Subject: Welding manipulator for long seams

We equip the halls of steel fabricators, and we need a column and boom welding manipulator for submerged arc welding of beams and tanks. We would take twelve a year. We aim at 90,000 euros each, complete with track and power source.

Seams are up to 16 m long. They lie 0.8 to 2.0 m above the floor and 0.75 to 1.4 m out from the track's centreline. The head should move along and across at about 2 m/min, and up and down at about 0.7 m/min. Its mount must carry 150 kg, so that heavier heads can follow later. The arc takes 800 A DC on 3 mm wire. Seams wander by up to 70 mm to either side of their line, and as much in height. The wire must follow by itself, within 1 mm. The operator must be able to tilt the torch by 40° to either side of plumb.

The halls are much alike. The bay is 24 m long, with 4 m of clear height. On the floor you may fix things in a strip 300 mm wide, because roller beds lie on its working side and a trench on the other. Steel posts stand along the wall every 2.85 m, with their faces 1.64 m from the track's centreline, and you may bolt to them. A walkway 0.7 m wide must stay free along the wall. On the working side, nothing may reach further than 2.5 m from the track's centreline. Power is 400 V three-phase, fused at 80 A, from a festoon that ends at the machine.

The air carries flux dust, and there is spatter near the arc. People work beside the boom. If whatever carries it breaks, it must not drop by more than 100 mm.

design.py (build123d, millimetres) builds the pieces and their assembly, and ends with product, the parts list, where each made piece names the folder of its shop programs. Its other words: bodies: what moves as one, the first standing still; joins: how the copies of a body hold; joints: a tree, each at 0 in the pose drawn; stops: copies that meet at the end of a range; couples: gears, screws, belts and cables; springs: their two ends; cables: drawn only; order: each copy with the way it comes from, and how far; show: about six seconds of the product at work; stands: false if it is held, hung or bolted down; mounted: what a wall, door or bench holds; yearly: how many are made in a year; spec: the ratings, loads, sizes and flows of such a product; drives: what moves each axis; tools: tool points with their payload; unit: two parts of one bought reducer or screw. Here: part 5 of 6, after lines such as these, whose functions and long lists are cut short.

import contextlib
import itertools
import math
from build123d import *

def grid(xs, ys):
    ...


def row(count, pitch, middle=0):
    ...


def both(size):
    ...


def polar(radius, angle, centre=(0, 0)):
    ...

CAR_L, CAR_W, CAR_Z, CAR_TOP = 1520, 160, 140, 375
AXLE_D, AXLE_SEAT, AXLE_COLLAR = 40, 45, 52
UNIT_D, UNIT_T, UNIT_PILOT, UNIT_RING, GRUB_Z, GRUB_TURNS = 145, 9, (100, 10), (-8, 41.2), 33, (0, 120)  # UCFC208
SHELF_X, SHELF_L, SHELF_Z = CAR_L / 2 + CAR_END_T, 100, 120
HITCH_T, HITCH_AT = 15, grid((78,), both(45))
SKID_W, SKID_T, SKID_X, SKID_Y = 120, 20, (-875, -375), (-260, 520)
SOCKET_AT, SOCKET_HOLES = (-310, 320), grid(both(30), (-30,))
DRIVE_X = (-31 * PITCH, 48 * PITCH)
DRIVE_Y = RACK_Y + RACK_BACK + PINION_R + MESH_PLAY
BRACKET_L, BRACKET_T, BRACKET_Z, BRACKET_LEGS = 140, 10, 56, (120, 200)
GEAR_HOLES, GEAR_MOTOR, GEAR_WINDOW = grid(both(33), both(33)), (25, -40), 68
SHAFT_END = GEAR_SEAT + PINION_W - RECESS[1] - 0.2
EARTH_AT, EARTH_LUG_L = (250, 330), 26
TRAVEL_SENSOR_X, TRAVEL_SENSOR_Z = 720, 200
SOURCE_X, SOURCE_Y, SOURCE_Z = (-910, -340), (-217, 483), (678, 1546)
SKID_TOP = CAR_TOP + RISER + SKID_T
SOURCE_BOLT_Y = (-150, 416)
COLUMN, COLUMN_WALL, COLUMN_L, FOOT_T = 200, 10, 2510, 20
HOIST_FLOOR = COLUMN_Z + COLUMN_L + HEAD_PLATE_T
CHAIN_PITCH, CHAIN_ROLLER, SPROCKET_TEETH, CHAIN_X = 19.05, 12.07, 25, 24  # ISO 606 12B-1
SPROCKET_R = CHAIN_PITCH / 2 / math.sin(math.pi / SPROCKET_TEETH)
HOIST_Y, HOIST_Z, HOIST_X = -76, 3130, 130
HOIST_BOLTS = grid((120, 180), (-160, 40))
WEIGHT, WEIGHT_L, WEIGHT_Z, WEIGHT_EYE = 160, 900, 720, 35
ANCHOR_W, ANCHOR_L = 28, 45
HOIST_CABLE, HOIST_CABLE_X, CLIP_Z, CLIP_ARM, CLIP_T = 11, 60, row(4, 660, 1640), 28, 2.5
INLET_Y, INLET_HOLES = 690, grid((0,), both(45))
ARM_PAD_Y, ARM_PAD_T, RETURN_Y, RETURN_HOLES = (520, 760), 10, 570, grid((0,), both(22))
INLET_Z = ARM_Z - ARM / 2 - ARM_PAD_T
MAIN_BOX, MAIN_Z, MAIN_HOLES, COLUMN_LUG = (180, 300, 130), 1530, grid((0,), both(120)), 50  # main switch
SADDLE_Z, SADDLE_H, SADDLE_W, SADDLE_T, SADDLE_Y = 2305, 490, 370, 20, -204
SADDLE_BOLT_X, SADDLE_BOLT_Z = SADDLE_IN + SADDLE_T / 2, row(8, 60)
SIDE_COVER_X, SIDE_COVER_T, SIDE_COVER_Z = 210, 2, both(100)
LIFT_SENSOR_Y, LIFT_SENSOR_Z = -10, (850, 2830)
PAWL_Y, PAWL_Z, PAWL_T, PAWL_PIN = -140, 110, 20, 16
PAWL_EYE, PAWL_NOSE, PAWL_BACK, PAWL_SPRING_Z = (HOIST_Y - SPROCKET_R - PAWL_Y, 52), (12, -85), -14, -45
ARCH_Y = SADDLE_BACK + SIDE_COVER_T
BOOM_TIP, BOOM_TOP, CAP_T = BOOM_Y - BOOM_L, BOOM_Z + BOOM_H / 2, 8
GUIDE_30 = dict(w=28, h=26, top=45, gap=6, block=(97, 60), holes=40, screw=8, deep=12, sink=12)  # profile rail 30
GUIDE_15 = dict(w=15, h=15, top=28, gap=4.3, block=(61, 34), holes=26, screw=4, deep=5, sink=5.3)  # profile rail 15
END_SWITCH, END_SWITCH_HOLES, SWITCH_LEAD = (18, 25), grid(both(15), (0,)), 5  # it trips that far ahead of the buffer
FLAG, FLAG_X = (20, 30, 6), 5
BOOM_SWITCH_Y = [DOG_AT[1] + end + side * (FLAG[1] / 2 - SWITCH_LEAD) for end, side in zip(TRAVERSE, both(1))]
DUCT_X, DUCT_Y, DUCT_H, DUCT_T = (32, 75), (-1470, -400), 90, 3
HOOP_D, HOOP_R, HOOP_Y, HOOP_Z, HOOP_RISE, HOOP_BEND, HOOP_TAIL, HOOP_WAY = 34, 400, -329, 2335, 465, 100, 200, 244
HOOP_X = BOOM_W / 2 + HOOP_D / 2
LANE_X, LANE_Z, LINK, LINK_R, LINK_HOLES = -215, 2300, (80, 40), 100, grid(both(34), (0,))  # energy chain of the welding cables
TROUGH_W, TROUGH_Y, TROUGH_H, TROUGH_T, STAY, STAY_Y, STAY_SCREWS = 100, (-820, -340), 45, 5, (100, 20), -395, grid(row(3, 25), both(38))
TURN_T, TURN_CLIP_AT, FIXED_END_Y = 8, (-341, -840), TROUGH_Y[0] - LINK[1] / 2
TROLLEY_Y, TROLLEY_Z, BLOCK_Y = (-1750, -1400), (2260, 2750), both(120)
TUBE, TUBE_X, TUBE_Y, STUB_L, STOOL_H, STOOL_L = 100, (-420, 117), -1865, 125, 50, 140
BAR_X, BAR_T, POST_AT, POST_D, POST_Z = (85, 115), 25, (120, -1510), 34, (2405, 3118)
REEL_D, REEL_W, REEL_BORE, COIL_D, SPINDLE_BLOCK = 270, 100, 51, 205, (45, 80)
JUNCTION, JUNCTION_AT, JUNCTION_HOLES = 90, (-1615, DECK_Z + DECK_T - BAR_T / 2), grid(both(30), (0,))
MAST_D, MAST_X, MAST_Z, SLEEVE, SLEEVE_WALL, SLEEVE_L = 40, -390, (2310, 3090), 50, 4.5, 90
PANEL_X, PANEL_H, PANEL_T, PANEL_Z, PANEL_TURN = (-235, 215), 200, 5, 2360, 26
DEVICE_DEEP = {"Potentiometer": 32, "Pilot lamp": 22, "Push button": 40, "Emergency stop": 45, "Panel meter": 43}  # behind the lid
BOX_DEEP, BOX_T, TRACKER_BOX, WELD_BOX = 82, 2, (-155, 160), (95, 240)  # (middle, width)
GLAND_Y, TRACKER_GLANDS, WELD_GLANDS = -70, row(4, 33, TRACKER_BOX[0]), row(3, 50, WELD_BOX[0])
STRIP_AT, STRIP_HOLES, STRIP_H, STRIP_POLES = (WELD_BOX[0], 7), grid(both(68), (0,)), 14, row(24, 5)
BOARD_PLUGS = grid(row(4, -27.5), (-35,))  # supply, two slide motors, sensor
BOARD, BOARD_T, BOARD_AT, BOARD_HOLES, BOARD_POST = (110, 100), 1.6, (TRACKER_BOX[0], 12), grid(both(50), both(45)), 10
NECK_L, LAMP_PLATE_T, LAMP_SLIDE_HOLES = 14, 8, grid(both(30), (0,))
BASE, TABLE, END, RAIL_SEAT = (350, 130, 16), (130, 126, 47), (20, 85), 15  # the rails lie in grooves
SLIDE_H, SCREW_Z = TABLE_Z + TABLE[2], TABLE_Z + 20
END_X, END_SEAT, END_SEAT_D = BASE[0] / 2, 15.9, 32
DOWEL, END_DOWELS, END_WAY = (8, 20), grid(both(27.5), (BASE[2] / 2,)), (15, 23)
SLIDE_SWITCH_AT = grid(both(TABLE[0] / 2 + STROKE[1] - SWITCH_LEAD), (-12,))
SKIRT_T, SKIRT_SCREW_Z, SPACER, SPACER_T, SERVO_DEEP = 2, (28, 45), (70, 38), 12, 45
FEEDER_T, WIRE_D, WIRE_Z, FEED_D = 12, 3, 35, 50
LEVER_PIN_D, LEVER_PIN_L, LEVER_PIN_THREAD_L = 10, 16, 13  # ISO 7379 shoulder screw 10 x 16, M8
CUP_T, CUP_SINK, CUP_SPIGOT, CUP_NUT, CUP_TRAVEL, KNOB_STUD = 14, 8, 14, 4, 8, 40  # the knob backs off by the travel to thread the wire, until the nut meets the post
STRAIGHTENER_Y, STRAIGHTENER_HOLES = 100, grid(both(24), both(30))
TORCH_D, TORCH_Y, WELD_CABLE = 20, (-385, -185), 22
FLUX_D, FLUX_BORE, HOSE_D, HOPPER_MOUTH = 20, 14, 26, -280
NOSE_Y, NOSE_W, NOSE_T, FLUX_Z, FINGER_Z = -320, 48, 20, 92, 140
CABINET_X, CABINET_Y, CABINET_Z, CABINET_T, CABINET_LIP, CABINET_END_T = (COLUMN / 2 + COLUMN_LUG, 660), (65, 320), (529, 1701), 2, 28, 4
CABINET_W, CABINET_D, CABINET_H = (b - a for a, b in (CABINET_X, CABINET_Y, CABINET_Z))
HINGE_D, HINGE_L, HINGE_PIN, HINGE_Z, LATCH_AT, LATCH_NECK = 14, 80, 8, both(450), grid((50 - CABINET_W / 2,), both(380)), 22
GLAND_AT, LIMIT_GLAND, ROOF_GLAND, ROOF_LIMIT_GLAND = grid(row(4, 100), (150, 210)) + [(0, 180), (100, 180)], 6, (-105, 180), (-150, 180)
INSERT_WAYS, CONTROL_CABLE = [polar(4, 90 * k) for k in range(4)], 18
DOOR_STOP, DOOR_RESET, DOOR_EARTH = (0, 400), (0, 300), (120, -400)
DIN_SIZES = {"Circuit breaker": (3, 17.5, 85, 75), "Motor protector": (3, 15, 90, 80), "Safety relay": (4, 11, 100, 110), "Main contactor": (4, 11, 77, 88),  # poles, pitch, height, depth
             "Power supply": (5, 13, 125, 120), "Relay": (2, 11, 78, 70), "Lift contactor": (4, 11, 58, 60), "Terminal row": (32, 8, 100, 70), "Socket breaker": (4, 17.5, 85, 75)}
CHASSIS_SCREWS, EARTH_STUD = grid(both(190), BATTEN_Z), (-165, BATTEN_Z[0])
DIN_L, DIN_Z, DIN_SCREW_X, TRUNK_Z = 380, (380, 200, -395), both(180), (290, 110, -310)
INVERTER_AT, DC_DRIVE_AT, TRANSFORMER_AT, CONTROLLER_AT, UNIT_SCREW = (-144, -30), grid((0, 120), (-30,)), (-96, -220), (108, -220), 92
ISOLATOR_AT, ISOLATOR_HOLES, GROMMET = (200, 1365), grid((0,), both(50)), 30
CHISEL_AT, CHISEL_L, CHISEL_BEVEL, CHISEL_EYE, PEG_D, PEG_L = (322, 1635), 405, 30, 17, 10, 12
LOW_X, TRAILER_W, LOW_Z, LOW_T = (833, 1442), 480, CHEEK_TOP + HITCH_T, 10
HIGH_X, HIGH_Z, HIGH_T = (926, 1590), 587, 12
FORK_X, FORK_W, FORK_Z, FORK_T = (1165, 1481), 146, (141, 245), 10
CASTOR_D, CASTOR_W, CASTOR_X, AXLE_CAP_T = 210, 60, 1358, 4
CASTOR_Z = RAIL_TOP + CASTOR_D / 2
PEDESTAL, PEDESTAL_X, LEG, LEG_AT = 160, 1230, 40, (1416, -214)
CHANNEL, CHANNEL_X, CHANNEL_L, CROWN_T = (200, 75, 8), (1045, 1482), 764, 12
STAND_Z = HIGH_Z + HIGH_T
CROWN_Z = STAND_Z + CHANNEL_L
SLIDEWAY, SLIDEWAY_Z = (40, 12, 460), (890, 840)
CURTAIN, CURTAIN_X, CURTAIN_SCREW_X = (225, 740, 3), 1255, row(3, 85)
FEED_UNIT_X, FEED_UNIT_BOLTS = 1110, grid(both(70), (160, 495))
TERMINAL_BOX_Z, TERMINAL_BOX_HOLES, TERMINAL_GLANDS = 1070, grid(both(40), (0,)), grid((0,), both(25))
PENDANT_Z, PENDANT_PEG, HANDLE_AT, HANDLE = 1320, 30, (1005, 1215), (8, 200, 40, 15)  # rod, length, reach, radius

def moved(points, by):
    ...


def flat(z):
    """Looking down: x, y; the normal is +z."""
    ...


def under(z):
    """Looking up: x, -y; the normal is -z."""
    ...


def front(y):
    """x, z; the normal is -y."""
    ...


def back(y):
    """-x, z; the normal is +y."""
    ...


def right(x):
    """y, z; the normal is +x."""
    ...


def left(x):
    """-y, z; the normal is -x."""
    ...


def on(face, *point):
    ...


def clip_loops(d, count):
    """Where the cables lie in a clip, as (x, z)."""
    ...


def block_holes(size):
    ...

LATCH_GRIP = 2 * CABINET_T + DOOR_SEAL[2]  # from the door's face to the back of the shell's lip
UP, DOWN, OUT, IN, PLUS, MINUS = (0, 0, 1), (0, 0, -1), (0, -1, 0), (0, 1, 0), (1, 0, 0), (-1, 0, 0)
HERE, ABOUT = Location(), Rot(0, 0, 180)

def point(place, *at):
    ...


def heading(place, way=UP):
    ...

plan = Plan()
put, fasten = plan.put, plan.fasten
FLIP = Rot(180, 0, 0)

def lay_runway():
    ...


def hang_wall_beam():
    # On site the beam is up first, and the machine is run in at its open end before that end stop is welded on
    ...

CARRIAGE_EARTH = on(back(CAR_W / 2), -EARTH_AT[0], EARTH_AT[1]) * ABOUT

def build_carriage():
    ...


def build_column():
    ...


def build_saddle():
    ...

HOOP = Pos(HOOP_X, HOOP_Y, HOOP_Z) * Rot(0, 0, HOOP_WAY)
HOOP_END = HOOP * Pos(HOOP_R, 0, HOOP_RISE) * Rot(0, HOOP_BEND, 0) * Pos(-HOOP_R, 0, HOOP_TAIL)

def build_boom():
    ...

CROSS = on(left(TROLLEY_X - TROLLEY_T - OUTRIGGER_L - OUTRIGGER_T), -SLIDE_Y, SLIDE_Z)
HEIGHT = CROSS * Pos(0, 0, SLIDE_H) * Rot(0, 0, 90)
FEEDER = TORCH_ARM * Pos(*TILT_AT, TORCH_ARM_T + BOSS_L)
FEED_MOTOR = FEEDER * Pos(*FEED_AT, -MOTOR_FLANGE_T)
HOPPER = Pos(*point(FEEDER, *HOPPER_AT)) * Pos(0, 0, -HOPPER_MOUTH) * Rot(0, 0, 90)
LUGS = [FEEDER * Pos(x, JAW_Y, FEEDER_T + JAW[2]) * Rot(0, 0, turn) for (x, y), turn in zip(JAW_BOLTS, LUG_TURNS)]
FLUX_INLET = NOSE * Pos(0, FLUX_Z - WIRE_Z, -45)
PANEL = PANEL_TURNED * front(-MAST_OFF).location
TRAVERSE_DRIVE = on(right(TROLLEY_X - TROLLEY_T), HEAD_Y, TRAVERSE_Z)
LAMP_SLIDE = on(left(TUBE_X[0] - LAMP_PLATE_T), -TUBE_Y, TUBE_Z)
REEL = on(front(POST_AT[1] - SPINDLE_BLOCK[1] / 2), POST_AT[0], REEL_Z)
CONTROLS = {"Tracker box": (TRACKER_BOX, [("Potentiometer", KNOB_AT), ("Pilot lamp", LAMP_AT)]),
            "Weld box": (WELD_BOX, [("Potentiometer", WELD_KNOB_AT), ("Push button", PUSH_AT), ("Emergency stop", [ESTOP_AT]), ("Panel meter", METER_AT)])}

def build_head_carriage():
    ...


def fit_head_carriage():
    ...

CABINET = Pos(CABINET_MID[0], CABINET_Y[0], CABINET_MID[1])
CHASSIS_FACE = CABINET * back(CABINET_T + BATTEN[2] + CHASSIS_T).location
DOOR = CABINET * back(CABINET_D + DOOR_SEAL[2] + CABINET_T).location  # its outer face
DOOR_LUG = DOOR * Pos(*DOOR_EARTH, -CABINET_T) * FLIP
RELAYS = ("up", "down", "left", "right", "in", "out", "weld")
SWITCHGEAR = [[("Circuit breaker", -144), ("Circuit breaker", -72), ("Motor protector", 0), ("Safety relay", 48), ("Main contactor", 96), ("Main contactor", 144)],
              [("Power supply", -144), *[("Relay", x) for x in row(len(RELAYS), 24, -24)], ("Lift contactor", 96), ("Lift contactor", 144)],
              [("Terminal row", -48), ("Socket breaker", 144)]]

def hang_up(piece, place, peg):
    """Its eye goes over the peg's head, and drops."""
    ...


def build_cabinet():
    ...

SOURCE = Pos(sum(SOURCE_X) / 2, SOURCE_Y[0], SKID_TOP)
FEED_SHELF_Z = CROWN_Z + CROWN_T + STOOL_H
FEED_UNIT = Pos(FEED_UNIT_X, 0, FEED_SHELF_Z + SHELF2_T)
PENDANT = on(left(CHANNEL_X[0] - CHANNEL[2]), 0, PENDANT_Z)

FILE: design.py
def build_stand():
    plan.body = "carriage"
    w, deck_top = FORK_W / 2, LOW_Z + LOW_T
    with plan.group("stand", UP, 200):
        low = put("Low deck", Pos(LOW_X[0], 0, LOW_Z))
        hanger = put("Fork hanger", on(right(FORK_X[0]), 0, FORK_Z[0]), DOWN, weld=low)
        cheeks = [put("Fork cheek", on(front(y), CASTOR_X, CASTOR_Z), PLUS, weld=hanger) for y in (FORK_T - w, w)]
        put("Fork nose", Pos(FORK_X[1], 0, FORK_Z[0]), PLUS, weld=[low, *cheeks])
        pedestal = put("Pedestal", Pos(PEDESTAL_X, 0, deck_top), weld=low)
        put("Stand gusset", on(back(-4), PEDESTAL / 2 - PEDESTAL_X, deck_top), MINUS, weld=[low, pedestal])
        leg = put("Deck leg", Pos(*LEG_AT, deck_top), weld=low)
        high = put("High deck", Pos(HIGH_X[0], 0, HIGH_Z), weld=[pedestal, leg])
        channels = [put("Stand channel", Pos(x, 0, STAND_Z) * Rot(0, 0, turn), weld=high) for x, turn in zip(CHANNEL_X, (90, -90))]
        put("Stand gusset", on(left(CHANNEL_X[0] - CHANNEL[1] + 16), CHANNEL[0] / 2, STAND_Z), OUT, weld=[high, channels[0]])
        put("Stand gusset", on(right(CHANNEL_X[1] + CHANNEL[1] - 16), CHANNEL[0] / 2, STAND_Z), IN, weld=[high, channels[1]])
        for channel, x, z in zip(channels, (CHANNEL_X[0], CHANNEL_X[1] - SLIDEWAY[0]), SLIDEWAY_Z):
            put("Slideway", Pos(x, -CHANNEL[0] / 2, z), OUT, weld=channel)
        put("Stand handle", on(front(-CHANNEL[0] / 2), *HANDLE_AT) * Rot(0, 0, 90) * Pos(-HANDLE[1] / 2, 0), weld=channels[0])
        crown = put("Crown plate", Pos(CURTAIN_X, 0, CROWN_Z), weld=channels)
        stool = put("Wide stool", on(right(FEED_UNIT_X - STOOL_L / 2), 40, FEED_SHELF_Z - STOOL_H / 2), UP, weld=crown)
        put("Feeder shelf", Pos(FEED_UNIT_X, 0, FEED_SHELF_Z), weld=stool)
        axis = on(front(0), CASTOR_X, CASTOR_Z)
        with plan.group("stand wheel", DOWN, 220):
            wheel = put("Castor wheel", axis, body="stand wheel")
            put("Middle spacer", axis * Pos(0, 0, 14 - CASTOR_W / 2))
            for turn in (HERE, FLIP):
                place = axis * turn * Pos(0, 0, CASTOR_W / 2 - 14)
                _, outer = plan.unit(place, heading(place), 20, ("Wheel bearing inner", None), ("Wheel bearing outer", "stand wheel"))
                plan.join(outer, "press", wheel)
        plan.joint("stand wheel", "hinge", axis)
        for turn in (HERE, FLIP):
            put("Side spacer", axis * turn * Pos(0, 0, CASTOR_W / 2), DOWN, 100)
            put("Axle cap", axis * turn * Pos(0, 0, w))
        fasten("Bolt M20x180", axis * Pos(0, 0, w + AXLE_CAP_T), [(0, 0)])
        fasten("Stop nut M20", axis * FLIP * Pos(0, 0, w + AXLE_CAP_T), [(0, 0)], 28)
        edge = on(front(-CHANNEL[0] / 2), CURTAIN_X, CROWN_Z + CROWN_T / 2)
        put("Curtain", edge)
        put("Curtain strip", edge * Pos(0, 0, CURTAIN[2]))
        fasten("Cap screw M5x16", edge * Pos(0, 0, CURTAIN[2] + 3), grid(CURTAIN_SCREW_X, (0,)))
        box = on(right(CHANNEL_X[1] + CHANNEL[2]), 0, TERMINAL_BOX_Z)
        fasten("Cable gland", box * Pos(0, 0, -CHANNEL[2]) * FLIP, TERMINAL_GLANDS, 10)
        put("Terminal box", box)
        fasten("Cap screw M5x12", box * Pos(0, 0, 5), TERMINAL_BOX_HOLES, 70)
        peg = put("Pendant peg", PENDANT * Pos(0, 0, PENDANT_PEG), travel=30)
        plan.unit(FEED_UNIT, UP, 60, ("Side feeder case", None), ("Side feeder drive", None))
        fasten("Bolt M8x20", under(FEED_SHELF_Z), [(FEED_UNIT_X + x, -y) for x, y in FEED_UNIT_BOLTS])
    fasten("Bolt M12x25", on(flat(deck_top), SHELF_X, 0), HITCH_AT)
    hang_up("Pendant", PENDANT, peg)


def mount_source():
    plan.unit(SOURCE, UP, 60, ("Power source", None), ("Source front", None))
    fasten("Bolt M12x25", flat(SKID_TOP + 6), grid(SKID_X, SOURCE_BOLT_Y))


lay_runway()
build_carriage()
build_column()
build_saddle()
build_boom()
build_head_carriage()
fit_head_carriage()
build_cabinet()
mount_source()
build_stand()
hang_wall_beam()


# ---- Chains, cables and hoses
BLACK, PALE, EARTH = "black rubber", "grey plastic", "green-yellow plastic"


def cable(d, finish, *stations):
    """Each station is a body, a point and the way that the cable runs there."""
    return {"d": d, "finish": finish, "through": [[body, [round(v, 2) for v in at], list(way)] for body, at, way in stations]}


def along(body, place, *stations):
    """Stations, each a point and a way, in the frame of that place."""
    return [(body, point(place, *at), heading(place, way)) for at, way in stations]


def backward(stations):
    return [(body, at, [-v for v in way]) for body, at, way in stations[::-1]]


def fixed(*stations):
    return along("carriage", HERE, *stations)


def lift_chain(x):
    # Roller chain ISO 606 12B-1, 29 kN, from the pawl over a sprocket to the counterweight; it is drawn as a round cable
    y0, y1, over = HOIST_Y - SPROCKET_R, HOIST_Y + SPROCKET_R, SPROCKET_R + CHAIN_ROLLER
    return cable(CHAIN_ROLLER, "dark steel", ("pawl", (x, y0, SADDLE_Z + PAWL_Z + PAWL_EYE[1] + ANCHOR_L), UP), ("saddle", (x, y0, SADDLE_Z + SADDLE_H / 2), UP),
                 ("carriage", (x, HOIST_Y - over, HOIST_Z), UP), ("sprockets", (x, HOIST_Y, HOIST_Z + over), IN), ("carriage", (x, HOIST_Y + over, HOIST_Z), DOWN),
                 ("counterweight", (x, y1, WEIGHT_Z + WEIGHT_L + WEIGHT_EYE + ANCHOR_L), DOWN))


def from_cabinet(gland, aside=(0, 0)):
    """From the terminal row, out through a gland of the floor."""
    x, y = GLAND_AT[gland][0] + aside[0], GLAND_AT[gland][1] + aside[1]
    floor, terminals = -CABINET_H / 2, DIN_Z[2] - DIN_SIZES["Terminal row"][2] / 2
    return along("carriage", CABINET, ((0.7 * x + 48 + 14 * (gland % 2), 42, terminals), DOWN), ((x, y, floor + 15), DOWN), ((x, y, floor - 32), DOWN))


def carriage_cables():
    inlet_z, rear, terminals_z = INLET_Z - 90, SOURCE_Y[1], SOURCE_Z[1] - 130
    middle, motor_y, motor_z = sum(SOURCE_X) / 2, DRIVE_Y + GEAR_MOTOR[0], BRACKET_Z + BRACKET_T - GEAR_MOTOR[1]
    box_y, (box_low, box_high) = COLUMN / 2 + COLUMN_LUG + MAIN_BOX[2] / 2, row(2, MAIN_BOX[1], MAIN_Z)
    yield cable(26, BLACK, *fixed(((0, INLET_Y, inlet_z), DOWN), ((-20, 450, 1960), (0, -1, -0.6)), ((-40, box_y, box_high), DOWN)))  # mains, to the main switch
    yield cable(26, BLACK, *fixed(((-45, box_y, box_low), DOWN), ((-150, 300, 1230), (-1, 1, 0)), ((-400, 680, 1290), (-1, 0.6, 0.3)), ((middle + 30, rear + 150, terminals_z - 20), (-0.6, -1, 0.3)),
                                  ((middle, rear, terminals_z), OUT)))  # mains of the source
    for side in both(WELD_CABLE / 2):
        yield cable(WELD_CABLE, BLACK, *fixed(((0, RETURN_Y + side, INLET_Z - 50), DOWN), ((middle + 100, RETURN_Y + 70 + side, terminals_z + 330), (-1, 0.15, -0.9)),
                                              ((middle - 120, rear + 165, terminals_z + 70 - side), (-0.6, -0.6, -1)), ((middle - 150, rear + 25, terminals_z - side), OUT)))  # welding return
    yield cable(13, BLACK, *from_cabinet(1), *fixed(((170, 275, 410), MINUS), ((70, 260, 540), UP), ((45, box_y, box_low), UP)))  # fused mains of the cabinet
    clips = [((HOIST_CABLE_X, COLUMN / 2 + CLIP_T + HOIST_CABLE / 2, z), UP) for z in CLIP_Z]
    yield cable(HOIST_CABLE, BLACK, *from_cabinet(0), *fixed(((170, 215, 450), MINUS), *clips, ((63, 305, HOIST_FLOOR + 110), UP)))  # hoist motor and brake
    yield cable(6, EARTH, *from_cabinet(8), *fixed(((380, 150, 370), (-0.6, -1, -0.8))), *along("carriage", CARRIAGE_EARTH, ((EARTH_LUG_L, 0, 3.2), MINUS)))
    yield cable(9, BLACK, *from_cabinet(2), *fixed(((230, 235, 300), MINUS), ((-480, 235, 260), MINUS), ((DRIVE_X[0] - 310, 205, 170), DOWN), ((DRIVE_X[0] - 235, motor_y, motor_z), PLUS)))
    yield cable(9, BLACK, *from_cabinet(4), *fixed(((300, 230, 250), MINUS), ((DRIVE_X[1] - 295, 205, 160), DOWN), ((DRIVE_X[1] - 235, motor_y, motor_z), PLUS)))
    top = (CAR_W / 2 + 30, TRAVEL_SENSOR_Z + 20)
    yield cable(5, PALE, *from_cabinet(LIMIT_GLAND, INSERT_WAYS[0]), *fixed(((640, 170, 340), (1, -1, -1)), ((TRAVEL_SENSOR_X, *top), DOWN)))
    yield cable(5, PALE, *from_cabinet(LIMIT_GLAND, INSERT_WAYS[2]), *fixed(((400, 250, 335), MINUS), ((-560, 250, 335), MINUS), ((-TRAVEL_SENSOR_X, *top), DOWN)))
    for z, side in zip(LIFT_SENSOR_Z, both(INSERT_WAYS[0][0])):
        x = -60 + 3 * side
        yield cable(5, PALE, *from_cabinet(LIMIT_GLAND, (0, side)), *fixed(((440, 245 + side, 440), MINUS), ((60, 215 + side, 450), MINUS), ((x, 110, 600), UP), ((x, 110, z - 200), UP),
                                                                  ((-125, 85, z - 110), (-0.3, -1, 0.5)), ((-125, 35, z - 40), (0, -0.3, 1)), ((-125, LIFT_SENSOR_Y + 20, z), OUT)))
    yield cable(11, BLACK, *from_cabinet(5), *fixed(((330, 310, 370), MINUS), ((-200, 300, 330), MINUS), ((SOCKET_AT[0], 110, SOCKET_AT[1]), OUT), ((SOCKET_AT[0], -CAR_W / 2, SOCKET_AT[1]), OUT)))
    yield cable(11, PALE, *from_cabinet(3), *fixed(((230, 400, 400), (-1, 0.6, 0)), ((-330, 560, 700), (-0.6, 0, 1)), ((middle + 225, rear, terminals_z - 90), OUT)))  # remote of the source
    # The pendant's lead is 5 m long; its spare length isn't drawn
    yield cable(11, BLACK, *from_cabinet(9), *fixed(((620, 245, 420), PLUS), ((860, 130, 610), (1, -0.6, 1))), *along("carriage", PENDANT, ((0, -560, 50), IN), ((0, -378, 24), IN)))
    web, (low, high) = CHANNEL_X[1], (TERMINAL_BOX_Z + z for y, z in TERMINAL_GLANDS)
    yield cable(11, BLACK, *from_cabinet(7), *fixed(((700, 300, 420), PLUS), ((1200, 290, 625), (1, -0.2, 0.2)), ((web - 50, 60, 720), (0.2, -0.5, 1)), ((web - 68, 0, low - 50), UP),
                                                    ((web - 25, 0, low), PLUS), ((web + CHANNEL[2], 0, low), PLUS)))
    yield cable(11, BLACK, *fixed(((web + CHANNEL[2], 0, high), MINUS), ((web - 25, 0, high), MINUS), ((web - 68, 5, high + 50), UP), ((web - 100, 130, CROWN_Z - 20), (-0.3, 0.6, 1))),
                *along("carriage", FEED_UNIT, ((85, 330, 70), MINUS)))


def cabinet_wires():
    """Cores from device to device, through the slots of the trunking and round its ends."""
    def device(row, k, trunk):
        piece, x = SWITCHGEAR[row][k]
        return x, DIN_Z[row] + math.copysign(DIN_SIZES[piece][2] / 2, TRUNK_Z[trunk] - DIN_Z[row]), TRUNK_Z[trunk]

    def terminal(x):
        return x, *device(2, 0, 2)[1:]

    def lead(x, z, trunk, toward, depth):
        way = (0, math.copysign(1, trunk - z), 0)
        return along("carriage", CHASSIS_FACE, ((x, z, depth), way), ((x, trunk - 14 * way[1], depth), way), ((x + 11 * toward, trunk - 3 * way[1], depth), (toward, 0, 0)))

    def controller(x):
        return x, CONTROLLER_AT[1] - 50, TRUNK_Z[2]

    breaker, control_breaker, protector, safety, main, second = (device(0, k, 0) for k in range(6))
    (supply_in, *coils, line_in, brake_in), (supply_out, *contacts, line_out, brake_out) = ([device(1, k, trunk) for k in range(len(SWITCHGEAR[1]))] for trunk in (0, 1))
    inverter, travel_drive, head_drive = ((x, z + UNIT_SCREW - 10, TRUNK_Z[1]) for x, z in (INVERTER_AT, *DC_DRIVE_AT))
    transformer, socket_breaker = (TRANSFORMER_AT[0], TRANSFORMER_AT[1] - 58, TRUNK_Z[2]), device(2, 1, 2)
    outlet, hoist, side_feeder, travel, head, volts, stops, signals, limits, remote = map(terminal, row(10, 24, -60))
    commanded = {"up": inverter, "down": inverter, "left": travel_drive, "right": travel_drive, "in": head_drive, "out": head_drive, "weld": remote}
    runs = [(breaker, main), (main, second), (second, protector), (protector, line_in), (line_out, inverter), (inverter, hoist), (protector, brake_in), (brake_out, hoist),  # power
            (second, transformer), (transformer, travel_drive), (transformer, head_drive), (travel_drive, travel), (head_drive, head), (transformer, side_feeder),
            (breaker, control_breaker), (control_breaker, supply_in), (breaker, socket_breaker), (socket_breaker, outlet),  # both are looped from the first breaker's inlet
            (supply_in, safety), (supply_out, controller(48)), (supply_out, volts), (supply_in, second), (second, volts),  # 24 V
            (safety, stops), (safety, main), (safety, second), (safety, controller(72)),  # stop circuit, and the coils of the main contactors
            (controller(96), line_in), (inverter, brake_out),  # coils of the lift contactors
            (controller(120), signals), (controller(120), remote), (controller(144), travel_drive), (controller(144), head_drive)]  # pendant, weld box and set values
    for name, coil, contact in zip(RELAYS, coils, contacts):  # each direction: controller -> its limit switch -> its relay -> its drive
        runs += [(controller(168), coil)] if name == "weld" else [(controller(168), limits), (limits, coil)]
        runs.append((contact, commanded[name]))
    for k, (a, b) in enumerate(runs):
        depth, side = 32 + k % 2 * 3, 1 if a[0] + b[0] > 0 else -1
        if a[2] == b[2]:
            side = 1 if b[0] > a[0] else -1
            yield cable(3, BLACK, *lead(*a, side, depth), *backward(lead(*b, -side, depth)))
            continue
        way, x = math.copysign(1, b[2] - a[2]), side * (DIN_L / 2 + 20 + k % 7 * 3.5)
        riser = along("carriage", CHASSIS_FACE, ((side * DIN_L / 2, a[2], depth), (side, 0, 0)), ((x, a[2] + 30 * way, depth), (0, way, 0)),
                      ((x, b[2] - 30 * way, depth), (0, way, 0)), ((side * DIN_L / 2, b[2], depth), (-side, 0, 0)))
        yield cable(3, "blue plastic", *lead(*a, side, depth), *riser, *backward(lead(*b, side, depth)))
    wall, (y, z) = CABINET_X[1], ISOLATOR_AT
    for step, end in ((-5.6, ((-120, DIN_Z[2], DIN_SIZES["Terminal row"][3]), DOWN)), (5.6, ((breaker[0], DIN_Z[0], DIN_SIZES["Circuit breaker"][3]), DOWN))):
        yield cable(11, BLACK, *fixed(((wall + 6, y, z + step), MINUS), ((wall - 15, y, z + step), MINUS), ((wall - 75, 265, z + 14 * step), (0, 0, step))), *along("carriage", CHASSIS_FACE, end))
    yield cable(6, EARTH, *along("carriage", CHASSIS_FACE, ((EARTH_STUD[0] + EARTH_LUG_L, EARTH_STUD[1], 3.2), PLUS), ((-88, DIN_Z[2] - DIN_SIZES["Terminal row"][2] / 2, 22), IN)))

    def past_hinge(z):
        """A loop that hangs from the door to the chassis beside the hinges."""
        return [*along("door", DOOR, ((200, z, -30), OUT)), *along("carriage", CHASSIS_FACE, ((200, z - 110, 175), DOWN), ((200, z, 140), IN))]

    yield cable(6, EARTH, *along("door", DOOR_LUG, ((EARTH_LUG_L, 0, 3.2), PLUS)), *past_hinge(DOOR_EARTH[1] - 50),
                *along("carriage", CHASSIS_FACE, ((130, DIN_Z[2] + 30, 125), MINUS), ((64, DIN_Z[2], DIN_SIZES["Terminal row"][3]), DOWN)))
    for piece, at, d, dz in (("Emergency stop", DOOR_STOP, 6, 8), ("Push button", DOOR_RESET, 5, -8)):  # four cores and two
        yield cable(d, PALE, *along("door", DOOR, ((*at, -CABINET_T - DEVICE_DEEP[piece]), DOWN), ((at[0] + 40, at[1], -72), PLUS)), *past_hinge(at[1] - 70),
                    *along("carriage", CHASSIS_FACE, ((safety[0] + 50, DIN_Z[0] + dz, 145), MINUS), ((safety[0], DIN_Z[0] + dz, DIN_SIZES["Safety relay"][3]), DOWN)))


def into_panel(gland_x, x, y, z):
    """In through a gland from behind, and in a half circle down on a terminal."""
    way = (x - gland_x, y - GLAND_Y, 0)
    return along("trolley", PANEL, ((gland_x, GLAND_Y, -28), UP), ((gland_x, GLAND_Y, z), UP),
                 (((x + gland_x) / 2, (y + GLAND_Y) / 2, z + math.hypot(*way) / 2), way), ((x, y, z), DOWN))


def to_board(plug):
    return into_panel(TRACKER_GLANDS[3 - plug], *moved(BOARD_PLUGS, BOARD_AT)[plug], PANEL_T + BOARD_POST + BOARD_T)


def to_strip(gland):
    return into_panel(WELD_GLANDS[gland], STRIP_AT[0] + 40 * (gland - 1), STRIP_AT[1] - 5, PANEL_T + STRIP_H)


# The poles that each control is wired to. The strip has: 0 earth, 1 24 V, 2 0 V, 3 switched 24 V, 4 reference, 5 to 7 wipers, 8 signal ground,
# 9 to 12 buttons, 13 to 16 the stop's two channels, 17 and 18 meters, and five spare
POLES = {"Tracker box": [*[(0, 1, 2 + k) for k in range(3)], *[(5, 6 + k) for k in range(2)]],
         "Weld box": [*[(4, 8, 5 + k) for k in range(3)], *[(1, 9 + k) for k in range(4)], (13, 14, 15, 16), *[(1, 2, 8, 17 + k) for k in range(2)]]}

def head_cables():
    junction = on(right(BAR_X[1]), *JUNCTION_AT) * Rot(0, 0, 45)

    def from_junction(turn, aside=0):
        return along("trolley", junction * Rot(0, 0, turn), ((JUNCTION / 2, aside, 25), PLUS))

    def on_trolley(*stations):
        return along("trolley", HERE, *stations)

    def over_deck(y, z):
        return on_trolley(((110, y + 60, z + 45), (-1, -0.5, 0)), ((0, y + 15, z + 40), (-1, -0.2, -0.1)), ((-150, y, z), MINUS))

    def motor_end(body, place, *at):
        return along(body, place, (at, MINUS if at[0] > 0 else PLUS))

    hoop = [((0, 0, -10), UP), *[((x, 0, z), (math.sin(math.radians(a)), 0, math.cos(math.radians(a)))) for a in range(0, HOOP_BEND + 1, 25) for x, z in [polar(HOOP_R, 180 - a, (HOOP_R, HOOP_RISE))]]]
    def to_boom(gland, terminal, aside):
        """From the terminal row through the roof, and in a loop that follows the lift to the boom's root."""
        return [*along("carriage", CHASSIS_FACE, ((terminal, DIN_Z[2], DIN_SIZES["Terminal row"][3]), UP), ((terminal + 40, -250, 170), IN)),
                *along("carriage", CABINET, ((*gland, CABINET_H / 2 - 60), UP), ((*gland, CABINET_H / 2 + 27), UP)), *fixed(((298 + aside, 180, 1795), (0, -1, -0.1)), ((292 + aside, 35, 1700), (0, -0.6, -1))),
                *along("saddle", HERE, ((282 + aside, -110, 1545), (-0.1, -0.5, -1)), ((195 + aside, -265, 1470), (-0.7, -0.7, 0)), ((HOOP_X + 25 + aside, HOOP_Y - 10, 1900), UP))]

    yield cable(CONTROL_CABLE, PALE, *to_boom(ROOF_GLAND, 20, 0), *along("saddle", HOOP, *hoop), *along("saddle", HOOP_END, ((0, 0, 10), UP)),
                *on_trolley(((45, -1330, 2815), (0.35, -0.65, -0.7)), ((68, -1480, 2670), (0.3, -1, -0.8))), *backward(from_junction(0)))  # control cable, 30 cores
    for k, y in enumerate(BOOM_SWITCH_Y):  # the traverse's limit switches, by way of the duct
        x, z = 55 - 8 * k, BOOM_TOP + 8
        yield cable(5, PALE, *to_boom(moved([ROOF_LIMIT_GLAND], INSERT_WAYS[2 * k])[0], 44 + 8 * k, -12 - 5 * k),
                    *along("saddle", HERE, ((HOOP_X - 8, HOOP_Y - 26 - 6 * k, HOOP_Z - 60), UP), ((HOOP_X - 8, HOOP_Y - 26 - 6 * k, BOOM_TOP - 10), UP), ((x, DUCT_Y[1] - 10, z + 14), OUT),
                           ((x, y + 40, z), OUT), ((FLAG_X + END_SWITCH[0] / 2, y, z + 4), MINUS)))
    rear, terminals_z, lane_z = SOURCE_Y[1], SOURCE_Z[1] - 130, LANE_Z + LINK[1] / 2

    def through_chain(x):
        return [*along("saddle", HERE, ((x, TROUGH_Y[0], lane_z), IN), ((x, TROUGH_Y[0] + 10 + LINK_R, lane_z + LINK_R), UP)), *on_trolley(((x, TROLLEY_Y[1] + 590, lane_z + 2 * LINK_R), OUT), ((x, TROLLEY_Y[1], lane_z + 2 * LINK_R), OUT))]

    for x, y in LINK_HOLES:
        yield cable(18, "black plastic", *through_chain(LANE_X + x))
    for k, ((reach, high), lug) in enumerate(zip(clip_loops(WELD_CABLE, 2), LUGS)):
        x, y, side = -SADDLE_BOLT_X - reach, ARCH_Y + high, k * (WELD_CABLE + 4)
        turn_x, lane_x, turn_y = TURN_CLIP_AT[0] - reach, LANE_X - (WELD_CABLE + 4) / 2 + side, TROUGH_Y[0] - LINK[1]
        yield cable(WELD_CABLE, BLACK, *fixed(((sum(SOURCE_X) / 2 + 150, rear + 25, terminals_z + 11 - 22 * k), IN), ((-380, rear + 130, terminals_z - 10 - side), (1, 0, -0.4)),
                                              ((-255 - side, 540, 1200), (0, -1, -2)), ((-225 - side, 250, 770), OUT), ((x, 65, 920), (0, -0.15, 1))),
                    *along("saddle", HERE, *[((x, y, SADDLE_Z + z), UP) for z in SIDE_COVER_Z], ((x - 45, y + 2, 2500), (-0.7, -0.2, 0.7)), ((x - 85, y - 100, 2540), (-0.4, -0.9, 0)), ((turn_x + 20, -290, 2410), (-0.2, -0.7, -0.7)),
                           ((turn_x, -520, 2335), OUT), ((turn_x, TURN_CLIP_AT[1] + 20, LANE_Z + high), OUT), ((turn_x, turn_y, LANE_Z + high), OUT),
                           (((turn_x + lane_x) / 2, turn_y - (lane_x - turn_x) / 2, lane_z - 3), PLUS), ((lane_x, turn_y, lane_z), IN)),
                    *through_chain(lane_x),
                    *on_trolley(((lane_x, TROLLEY_Y[1] - LINK[1], lane_z + 2 * LINK_R), OUT), ((lane_x - 55, -1525, 2460), (-1, 0, -1.1)), ((lane_x - 110, -1440, 2400), IN), ((-430, -1290 - side, 2385), (-1, 0, -0.2))),
                    *along("torch", lug, ((30 - 50 * k, 170, 0), (-0.3 + 0.6 * k, -1, 0.2)), ((0, 52, 9), OUT)))  # welding cable
    yield cable(12, BLACK, *from_junction(90, 20), *over_deck(-1790, 2580), *on_trolley(((-265, -1800, 2470), DOWN)),
                *along("trolley", PANEL, ((WELD_GLANDS[2], GLAND_Y + 55, -83), OUT)), *to_strip(2))
    yield cable(8, BLACK, *from_junction(90, 0), *over_deck(-1770, 2600), *on_trolley(((-195, -1775, 2525), DOWN), ((-170, -1700, 2476), IN), ((-170, -1330, 2476), IN), ((-180, -1298, 2446), DOWN)),
                *motor_end("trolley", TRAVERSE_DRIVE, 235, *GEAR_MOTOR))
    yield cable(8, BLACK, *from_junction(90, -20), *over_deck(-1785, 2598), *on_trolley(((-330, -1795, 2560), (-1, 0, -0.2)), ((-470, -1795, 2545), (-1, 0, -0.3))),
                *along("torch", FEED_MOTOR, ((300, GEAR_MOTOR[0] + 70, GEAR_MOTOR[1]), (0.2, -1, 0.2))), *motor_end("torch", FEED_MOTOR, 235, *GEAR_MOTOR))
    for plug, body, slide, bend in ((1, "trolley", CROSS, ((40, -45, -105), (1, 0.2, -0.6))), (2, "cross table", HEIGHT, ((TRACKER_GLANDS[1] + 10, 10, -110), IN))):
        drive = slide * on(right(0), 0, SCREW_Z) * Pos(0, 0, END_X + END[0] + SPACER_T)
        yield cable(7, BLACK, *backward(to_board(plug)), *along("trolley", PANEL, bend),
                    *along(body, drive, ((-250, 100 * (plug - 1), 38), (0.5, 1 - plug, 0))), *motor_end(body, drive, -205, 12, 38))
        for (x, y), way in zip(SLIDE_SWITCH_AT, row(2, 3.4, END_WAY[0])[::-1]):  # the end switches join the motor's cable at its gearbox
            yield cable(3, PALE, *along(body, slide, ((x, y + END_SWITCH[0] / 2, END_WAY[1]), IN), ((x + 18, way, END_WAY[1]), PLUS), ((END_X + END[0], way, END_WAY[1]), PLUS),
                                        ((END_X + END[0] + 25, way, 15), PLUS), ((END_X + END[0] + 40, way, SCREW_Z - 36), UP)))
    yield cable(7, BLACK, *backward(to_strip(0)), *along("trolley", PANEL, ((-30, GLAND_Y - 30, -110), MINUS)), *to_board(0))  # the tracker's 24 V
    yield cable(6, BLACK, *backward(to_strip(1)), *along("trolley", PANEL, ((70, 10, -120), IN), ((-10, 130, -90), (-1, 0.5, 0.3))), *along("trolley", LAMP_SLIDE, ((148, -75, 6), UP)))
    spare = [((x + 62 + 6 * k, y, BOX_DEEP + 52 + 8 * k), way) for k, r in enumerate((75, 100, 88))
             for (x, y), way in zip([polar(r, a, (0, 112 - r)) for a in (180, 90, 0, 270)], (IN, PLUS, OUT, MINUS))]
    yield cable(7, BLACK, *backward(to_board(3)), *along("trolley", PANEL, ((-200, -110, -60), OUT), ((-170, -150, 10), (0.6, 0, 1)), ((-60, -110, BOX_DEEP + 45), (1, 1, 0)), *spare[:-1], ((70, -150, 60), (-0.5, -0.6, -1))),
                *along("torch", FEEDER, ((110, -150, FINGER_Z + 20), (-1, 0.3, 0)), ((0, NOSE_Y + 90, FINGER_Z), OUT)))  # sensor, with its spare length in loops
    # The wires of the lids have 200 mm of slack, to reach their plugs, and are drawn straight
    for piece, (box, devices) in CONTROLS.items():
        for (device, (x, y)), poles in zip([(device, at) for device, points in devices for at in points], POLES[piece], strict=True):
            for side, pole, finish in zip(row(len(poles), 3), poles, ("red plastic", "black plastic", "white plastic", "blue plastic")):
                start = (box[0] + x, y + side, PANEL_T + BOX_DEEP - BOX_T - DEVICE_DEEP[device])
                end = (BOARD_AT[0] - 10 + 2.5 * pole, BOARD_AT[1] + 40, PANEL_T + BOARD_POST + BOARD_T) if box is TRACKER_BOX else (STRIP_AT[0] + STRIP_POLES[pole], STRIP_AT[1] + 5, PANEL_T + STRIP_H)
                yield cable(2, finish, *along("trolley", PANEL, (start, DOWN), (end, DOWN)))
    yield cable(HOSE_D, "#8a4b32 rubber", *along("head", HOPPER, ((0, 0, HOPPER_MOUTH), DOWN)), *along("torch", FLUX_INLET, ((0, 0, 0), UP)))  # flux hose
    free = [*along("trolley", REEL, ((*polar(COIL_D / 2 + 2, 255), 60), (*polar(1, 165), 0))), *along("head", FEEDER, ((0, 480, WIRE_Z), OUT))]
    yield cable(WIRE_D, "copper", *free, *along("torch", FEEDER, *[((0, y, WIRE_Z), OUT) for y in (STRAIGHTENER_Y + 42, TORCH_Y[1], TORCH_Y[0] - 57)]))  # welding wire
    yield cable(8, "white plastic", free[1], *along("torch", FEEDER, ((0, STRAIGHTENER_Y + 42, WIRE_Z), OUT)))  # liner that keeps the live wire off the slides


CABLES = [*map(lift_chain, both(CHAIN_X)), *carriage_cables(), *head_cables(), *cabinet_wires()]


# ---- What each piece is made of, or bought as
BLUE, GREEN, GREY, BARE = "#5596c8 paint", "#6b7552 paint", "#7b7872 paint", "dark steel"
CREAM, YELLOW, NAVY, DARK = "#d9d4c3 paint", "#e9b400 paint", "#33456a paint", "#35373a paint"
S235, S355, C45, ALUMINIUM = "mild steel S235", "structural steel S355", "steel C45", "aluminium 6061-T6"
STANDARDS = {"Bolt": "ISO4017", "Cap screw": "ISO4762", "Button screw": "ISO7380", "Countersunk screw": "ISO10642", "Set screw": "ISO4026", "Nut": "ISO4032", "Stop nut": "ISO7040"}
COARSE = {3: 0.5, 4: 0.7, 5: 0.8, 6: 1, 8: 1.25, 10: 1.5, 12: 1.75, 16: 2}


def made(material, finish, names):
    return {name: {"folder": name.lower().replace(" ", "_"), "material": material, "finish": finish} for name in names.split(", ")}


def bought(what, finish, grams, *threads, material="steel", **more):
    return {"bought": what, "finish": finish, "material": material, "grams": grams, **({"threads": list(threads)} if threads else {}), **more}


def thread(male, d, z0, z1, at=(0, 0), pitch=None):
    return {"male": male, "d": d, "pitch": pitch or COARSE[d], "from": [*at, z0], "to": [*at, z1]}


def tapped(d, z0, z1, points):
    return [thread(False, d, z0, z1, at) for at in points]


def radial(d, turn, z, r0, r1):
    return {"male": False, "d": d, "pitch": COARSE[d], "from": [*polar(r0, turn), z], "to": [*polar(r1, turn), z]}


def pair(what, finish, **parts):
    """The parts of one bought unit, each with its grams and threads."""
    return {name.replace("_", " "): bought(what, finish, *data) for name, data in parts.items()}


def control(name, what, finish, neck):
    pitch = 1.5 if neck > 10 else 0.75
    return {name: bought(what, finish, 20, thread(True, neck, 0, -NECK_L, pitch=pitch), material="PA6"),
            f"{name} fixing": bought(what, "grey plastic", 25, thread(False, neck, 0, NECK_L - BOX_T + 1, pitch=pitch), material="PA6")}


PIECES = {
    **made(S235, GREY, "Sole plate, Limit flag"),
    **made(S355, GREY, "End stop"),
    **made(S235, GREEN, "Wall plate"),
    **made(S355, BLUE, "Carriage top, Front side, Rear side, Carriage bottom, Carriage end, Roller shelf, Cheek, Hitch plate, Bumper plate, Column pad, Pad gusset, Claw, Low deck"),
    **made(S235, BLUE, "Source riser, Skid, Wheel cover, Cabinet post, Drive bracket"),
    **made(S355, BLUE, "Column, Safety rack, Lift stop, Column foot, Column head, Head gusset, Hoist upright, Upper plate"),
    **made(S235, BLUE, "Cabinet lug, Tow arm, Arm pad, Chain guard, Side cover, Arch leg, Leg gusset, Arch bracket"),
    **made(S355, BLUE, "Saddle side, Saddle plate, Stop rib, Pawl stop, Pawl lug, Cable arch, Boom, Outer boom, Boom stop, Root flange, Boom cap, Hoop"),
    **made(S235, BLUE, "Way pad, Cable duct, Duct strap, Trough, Trough stay, Turn plate, Reel post, Spindle block"),
    **made(S235, GREY, "Trolley deck, Stop dog, Switch flag, Wide stool, Narrow stool, Cross tube, Tube stub, Post bar, Lamp plate, Mast sleeve, Screen arm, Eye screen"),
    **made(S235, BLUE, "Spatter shield, Cabinet shell, Batten, Cabinet roof, Gland plate, Door sill, Hatch cover, Cabinet door"),
    **made(S235, BLUE, "Fork hanger, Fork cheek, Fork nose, Pedestal, Stand gusset, Deck leg, High deck, Stand channel, Stand handle, Slideway, Crown plate, Feeder shelf"),
    **made(S235, DARK, "Counterweight, Weight eye, Trolley plate, Link shelf, Outrigger, Outrigger face, Canopy, Screen collar, Slide skirt, Slide cover, Bearing cap, Feeder plate, Spring post, Guide post"),
    **made(S235, CREAM, "Control panel, Tracker box, Weld box"),
    **made(S235, "zinc steel", "Rack bar, Mast, Pressure lever, Spring cup, Roll bush, Chassis, Middle spacer, Side spacer, Axle cap, Curtain strip, End washer, Wheel sleeve, Drive shim"),
    **made(C45, BARE, "Guide bar"),
    **made(C45, "blackened steel", "Wheel, Axle, Castor wheel, Pinion, Pawl, Feed roll, Clamp stud, Slag chisel"),
    **made(ALUMINIUM, "aluminium", "Slide base, Slide table, Slide end, Motor spacer, Torch arm, Hopper bar"),
    **made("acetal (POM)", "white plastic", "Guide button, Wear pad"),
    **made("phenolic laminate", "#6b4226 plastic", "Tilt boss, Insulating washer, Motor flange, Roll hub, Nose clamp"),
    **made("copper", "copper", "Contact jaw, Contact tube, Flux pipe"),
    **made("spring steel", "steel", "Pawl spring, Lever spring"),
    **made("leather", "#74665a leather", "Curtain"),
    **made("FR4", "green", "Tracker board"),
    **{name: {"bought": f"{STANDARDS[kind]} {size}", "finish": "zinc steel"} for name in plan.places for kind, _, size in [name.rpartition(" ")] if kind in STANDARDS},
    "Thin nut M20": {"bought": "ISO4035 M20x1.5", "finish": "zinc steel"},
    "Thin nut M8": {"bought": "ISO4035 M8", "finish": "zinc steel"},
    "Dowel pin": {"bought": "ISO2338 8x20"},
    "Rail": bought("crane rail DIN 5901 S20, 3 m", GREY, 59400),
    "Rail clip": bought("rail clip for S20, M12", GREY, 310),
    "Floor rack": bought("gear rack module 3, 30 x 29, C45, in seven lengths of 3 m", "dark steel", 128000),
    "Boom rack": bought("gear rack module 3, 30 x 29, C45", "dark steel", 6900),
    "Wall beam": bought("rolled beam IPE 360, S235, 7 m", GREEN, 399000),
    "Strut": bought("rolled beam IPE 160, S235, 1440 long", GREEN, 22700),
    "End bracket": bought("rolled beam IPE 120, S235, 640 long", GREEN, 6650),
    "End buffer": bought("rubber buffer 80 x 40, M12 stud", "black rubber", 400, thread(True, 12, 0, -18), material="rubber"),
    "Boom buffer": bought("rubber buffer 25 x 20, M6 stud", "black rubber", 22, thread(True, 6, 0, -18), material="rubber"),
    "Slide buffer": bought("rubber buffer 15 x 20, M4 stud", "black rubber", 7, thread(True, 4, 0, -10), material="rubber"),
    **pair("flanged bearing unit UCFC208", DARK, Bearing_housing=(1400,), Bearing_insert=(640, *[radial(8, turn, GRUB_Z, AXLE_D / 2, 25.9) for turn in GRUB_TURNS])),
    **pair("stud track roller bearing KRE 52, sealed", "steel", Roller_stud=(250, thread(True, 20, -18, -41, pitch=1.5)), Roller_ring=(230,)),
    **pair("worm gear motor 312:1, 48 V DC 90 W 3300 rpm, with tachometer", NAVY, Travel_gearmotor_case=(5600,), Travel_gearmotor_shaft=(700, thread(False, 6, SHAFT_END, SHAFT_END - 14))),
    **pair("worm gear motor 58:1, 48 V DC 90 W 3300 rpm, with tachometer", DARK, Feed_gearmotor_case=(5600,), Feed_gearmotor_shaft=(700, thread(False, 6, SHAFT_END, SHAFT_END - 14))),
    **pair("worm gear motor 20:1, 24 V DC 45 W 3000 rpm, hollow shaft, with encoder", DARK, Servo_gearmotor_case=(2300,), Servo_gearmotor_shaft=(250,)),
    **pair("double worm gear motor 600:1, brake motor 400 V 0.18 kW 880 rpm", NAVY, Hoist_gearbox=(36000, *tapped(12, 0, 26, HOIST_BOLTS)), Hoist_motor=(9000,), Hoist_shaft=(7000,)),
    "Key": bought("parallel key DIN 6885 A 12 x 8 x 100", "steel", 73),
    "Wheel key": bought("parallel key DIN 6885 A 14 x 9 x 50", "steel", 46),
    "Sprocket": bought("sprocket ISO 606 12B-1, 25 teeth, bore 40 with keyway", "blackened steel", 2100, radial(8, 90, 18, AXLE_D / 2, 40)),
    "Chain anchor": bought("anchor eye for roller chain 12B-1", "blackened steel", 220),
    "Pawl pin": bought("shoulder screw ISO 7379 16 x 45, M12", "blackened steel", 125, thread(True, 12, -45, -63)),
    "Lever pin": bought("shoulder screw ISO 7379 10 x 16, M8", "blackened steel", 24, thread(True, 8, -LEVER_PIN_L, -LEVER_PIN_L - LEVER_PIN_THREAD_L)),
    "Mast pin": bought("shoulder screw ISO 7379 10 x 50, M8", "blackened steel", 42, thread(True, 8, -SLEEVE, -SLEEVE - 11)),
    "Peg": bought("shoulder screw ISO 7379 10 x 12, M8", "blackened steel", 19, thread(True, 8, -PEG_L, -PEG_L - 11)),
    "Pendant peg": bought("shoulder screw ISO 7379 10 x 30, M8", "blackened steel", 30, thread(True, 8, -PENDANT_PEG, -PENDANT_PEG - 11)),
    "Limit switch": bought("inductive limit switch 40 x 40, 24 V, NC", "#d8a400 plastic", 140, material="PBT-GF30"),
    "End switch": bought("inductive limit switch 18 x 18, 5 to 30 V, with an NC and an NO output", "#d8a400 plastic", 25, material="PBT-GF30"),
    "Chain end": bought("energy chain 56 x 28 inside, radius 100, 1 m, with end links and strain relief", "black plastic", 550, material="PA6-GF30"),
    "Main switch": bought("lockable main switch 3 x 100 A 400 V, in its box with a way of three 20 A fuses", "#b9b4a4 plastic", 3800, material="PC"),
    "Pendant": bought("pendant with six hold-to-run buttons and a two-channel stop button, 24 V, 5 m lead", "#e9b400 plastic", 750, material="PP"),
    **{name: bought(f"{half} half of a weld-on lift-off hinge 14 x 80 with a stop at 120 degrees", BLUE, grams) for name, half, grams in (("Fixed hinge", "pin", 170), ("Door hinge", "socket", 55))},
    **pair("quarter-turn door latch with wing knob, 22 mm, grip 8", "black plastic", Latch_housing=(32, thread(True, LATCH_NECK, 0, 0.1 - LATCH_GRIP, pitch=1.5)),
           Latch_spindle=(55, thread(False, 6, -LATCH_GRIP - 3.8, 8 - LATCH_GRIP)), Latch_nut=(10, thread(False, LATCH_NECK, 0, 5, pitch=1.5)), Latch_tongue=(22,)),
    "Door seal": bought("self-adhesive EPDM foam strip 20 x 6", "black rubber", 60, material="foam"),
    **{f"{box} seal": bought("self-adhesive EPDM foam strip 8 x 3", "black rubber", 3, material="foam") for box in CONTROLS},
    "Grommet": bought("rubber grommet for a 30 mm hole, 30 x 24, 2 mm panel", "black rubber", 4, material="rubber", flexible=True),
    "Screw sleeve": bought("insulating sleeve with collar for M6, 70 long, glass epoxy", "#b7b98a plastic", 5, material="FR4"),
    "Wire guide": bought("insulating wire guide tube 10 x 4, glass epoxy", "#b7b98a plastic", 21, material="FR4"),
    "Service socket": bought("angled socket IEC 60309, 16 A 400 V", "#8a3a34 plastic", 190, material="PA6"),
    "Supply box": bought("mains terminal box 110 x 130 x 90, 5 x 35 mm2, 125 A 400 V", "grey plastic", 700, material="PC"),
    "Return block": bought("insulated cable coupling block 70 x 70 x 50, 1000 A", "black plastic", 900, material="PA6"),
    "Junction box": bought("terminal box 90 x 90 x 50, 36 poles", GREY, 380, material="aluminium"),
    "Terminal box": bought("terminal box 110 x 110 x 65, 12 poles", "grey plastic", 350, material="PC"),
    "Boom rail": bought("profile rail 30, 1320 long", "steel", 5900),
    "Boom block": bought("profile rail block 30", "steel", 880, *tapped(8, 45, 33, block_holes(GUIDE_30))),
    "Slide rail": bought("profile rail 15, 340 long", "steel", 490),
    "Slide block": bought("profile rail block 15", "steel", 180, *tapped(4, 28, 23, block_holes(GUIDE_15))),
    **pair("ball screw 16 x 5 with flanged nut, ends machined", "steel", Ball_screw=(620, thread(True, 12, END_X + END[0], END_X + END[0] + 11, pitch=1)), Ball_nut=(190,)),
    **{f"Floating bearing {ring}": {"bought": "BEARING 6201"} for ring in ("inner", "outer")},
    **pair("double row angular contact bearing 3201-2RS", "steel", Fixed_bearing_inner=(18,), Fixed_bearing_outer=(40,)),
    **{f"Pressure roll {ring}": {"bought": "BEARING 6200"} for ring in ("inner", "outer")},
    **{f"Wheel bearing {ring}": {"bought": "BEARING 6204"} for ring in ("inner", "outer")},
    "Lock nut": bought("slotted lock nut M12 x 1", "blackened steel", 14, thread(False, 12, 0, 8, pitch=1)),
    "Straightener": bought("three-roll wire straightener for 1.6 to 4 mm", "zinc steel", 620),
    "Nozzle": bought("contact nozzle M12 for 3 mm wire", "copper", 55, thread(True, 12, 0, 12), material="copper"),
    "Cable lug": bought("cable lug 120 mm2, M8", "tin", 70, material="copper"),
    "Seam sensor": bought("seam tracking sensor with finger, two axes, 0.1 mm", "aluminium", 600, material="aluminium"),
    "Flux hopper": bought("flux hopper 6 litres with valve", GREY, 2200, material="aluminium"),
    "Lamp slide": bought("hand slide 80 mm with work lamp 24 V 20 W", DARK, 2900, material="aluminium"),
    "Terminal strip": bought("pluggable terminal strip, 24 poles, 2.5 mm2", "white plastic", 55, material="PA6"),
    "Star knob": bought("star knob DIN 6336, 40 mm, M8 x 40", "black plastic", 38, thread(True, 8, 0, KNOB_STUD), material="PA6"),
    "Cable gland": bought("cable gland M20 x 1.5, for 6 to 13 mm", "grey plastic", 12, thread(True, 20, 0, -6, pitch=1.5), material="PA6"),
    "Insert gland": bought("cable gland M20 x 1.5, with an insert for four cables of 5 mm and its plugs", "grey plastic", 14, thread(True, 20, 0, -6, pitch=1.5), material="PA6"),
    "Wide gland": bought("cable gland M25 x 1.5, for 13 to 18 mm", "grey plastic", 19, thread(True, 25, 0, -6, pitch=1.5), material="PA6"),
    "Small cable clip": bought("nylon cable clip for 11 mm, M6", "black plastic", 4, material="PA6"),
    "Twin cable clip": bought("steel cable clip for two cables of 22 mm, M10", "zinc steel", 75),
    "Hose clip": bought("worm-drive hose clip DIN 3017, 20 to 32 mm", "steel", 20),
    "Hoop bush": bought("ribbed cable bush for tube 34 x 3", "black plastic", 8, material="HDPE"),
    "Leg plug": bought("ribbed end plug for tube 50 x 30 x 3", "black plastic", 9, material="HDPE"),
    "Hole plug": bought("ribbed blanking plug for a hole of 90 mm", "black plastic", 45, material="HDPE"),
    "Bolt hole plug": bought("ribbed blanking plug for a hole of 40 mm", "black plastic", 14, material="HDPE"),
    "Post plug": bought("ribbed end plug for tube 34 x 3", "black plastic", 8, material="HDPE"),
    "Mast plug": bought("ribbed end plug for tube 40 x 3", "grey plastic", 12, material="HDPE"),
    "Earth lug": bought("earth cable lug 6 mm2, M6", "tin", 4, material="copper"),
    "Spring washer M6": bought("spring lock washer M6, DIN 127 B, 6.1 x 11.8 x 1.6", "zinc steel", 0.9),
    "Spring washer M12": bought("conical spring washer DIN 6796, M12", "blackened steel", 12),
    "Board post": bought("hexagon standoff M3 x 10, male and female", "brass", 2, thread(True, 3, 0, -PANEL_T), thread(False, 3, BOARD_POST, 3), material="brass"),
    "Box post": bought("hexagon standoff M5 x 80, male and female", "zinc steel", 36, thread(True, 5, 0, -PANEL_T), thread(False, 5, BOX_DEEP - BOX_T, BOX_DEEP - BOX_T - 12)),
    **control("Potentiometer", "potentiometer 22 mm, 10k, with knob", "black plastic", 22),
    **control("Pilot lamp", "panel indicator lamp 10 mm, LED, 24 V DC", "red plastic", 10),
    **control("Push button", "momentary button for a 22 mm hole, 24 V", "black plastic", 22),
    **control("Emergency stop", "latching mushroom stop button for a 22 mm hole, two channels, 24 V", "red plastic", 22),
    **{name: bought("digital panel meter 48 x 24, 24 V, with its clip", "black plastic", grams, material="PC") for name, grams in (("Panel meter", 45), ("Panel meter fixing", 5))},
    "Filter glass": bought("welding filter glass, shade 11", "#1f4a34 glass", 100, material="glass"),
    **{name: bought("brake hub for wire baskets, M16 spindle", "black plastic", grams, screw, material=material) for name, grams, screw, material in (
        ("Hub spindle", 480, thread(True, 16, 0, -26), "steel"), ("Reel hub", 420, thread(True, 50, 25 + REEL_W, 37 + REEL_W, pitch=3), "PA6"),
        ("Hub nut", 40, thread(False, 50, 0, 12, pitch=3), "PA6"))},
    "Wire basket": bought("welding wire 3 mm on a basket of 270 mm", "#d8b54a paint", 750),
    "Wire coil": bought("welding wire 3 mm on a basket of 270 mm", "copper", 6500, prop=True),
    "Bin": bought("parts bin 210 x 140 x 120", "#8c8a82 plastic", 320, material="PP"),
    "Isolator": bought("lockable isolator 3 x 25 A 400 V", "#b9b4a4 plastic", 600, *tapped(5, 0, 12, ISOLATOR_HOLES), material="PC"),
    "DIN rail": bought("mounting rail EN 60715, 35 x 7.5", "zinc steel", 130),
    "Trunking": bought("slotted trunking 40 x 60", "grey plastic", 170, material="PVC"),
    **{name: bought(what, "#c9cbc8 plastic", grams, material="PA6") for name, what, grams in (
        ("Circuit breaker", "circuit breaker 3 poles C10, 400 V", 350), ("Motor protector", "motor protection switch 0.63 to 1 A", 280),
        ("Safety relay", "two-channel safety relay 24 V with reset", 260), ("Main contactor", "contactor 4 kW, coil 24 V DC", 480),
        ("Power supply", "power supply 400 V to 24 V DC 10 A", 1100), ("Relay", "relay 24 V DC, 2 changeover", 70),
        ("Lift contactor", "contactor 2.2 kW, coil 24 V DC, with brake rectifier", 230), ("Terminal row", "32 three-level terminal blocks 4 mm2", 850),
        ("Socket breaker", "residual current breaker 30 mA with overcurrent trip C16, 4 poles, 400 V", 450),
        ("Controller", "programmable weld sequence controller 24 V, 16 inputs, 12 outputs, 6 analogue inputs, 6 analogue outputs", 700),
        ("Inverter", "inverter 400 V 0.37 kW", 1400), ("DC drive", "two-channel DC servo drive, 42 V AC in, 48 V 2 x 12 A out", 1100))},
    "Transformer": bought("control transformer 400 V to 42 V, 630 VA, with its fuses", "dark steel", 8500),
    "Power source": bought("welding power source, 400 V three-phase 49 kVA, 800 A 44 V DC, with fan", "#7d7a72 paint", 375000),
    "Source front": bought("welding power source, 400 V three-phase 49 kVA, 800 A 44 V DC, with fan", YELLOW, 10000),
    "Side feeder case": bought("feed unit 42 V 150 W with machine torch", "#b3a68a paint", 11000, *tapped(8, 0, 16, FEED_UNIT_BOLTS)),
    "Side feeder drive": bought("feed unit 42 V 150 W with machine torch", DARK, 6000),
}


def copies(name, piece):
    return [place * piece for place in plan.places[name]]
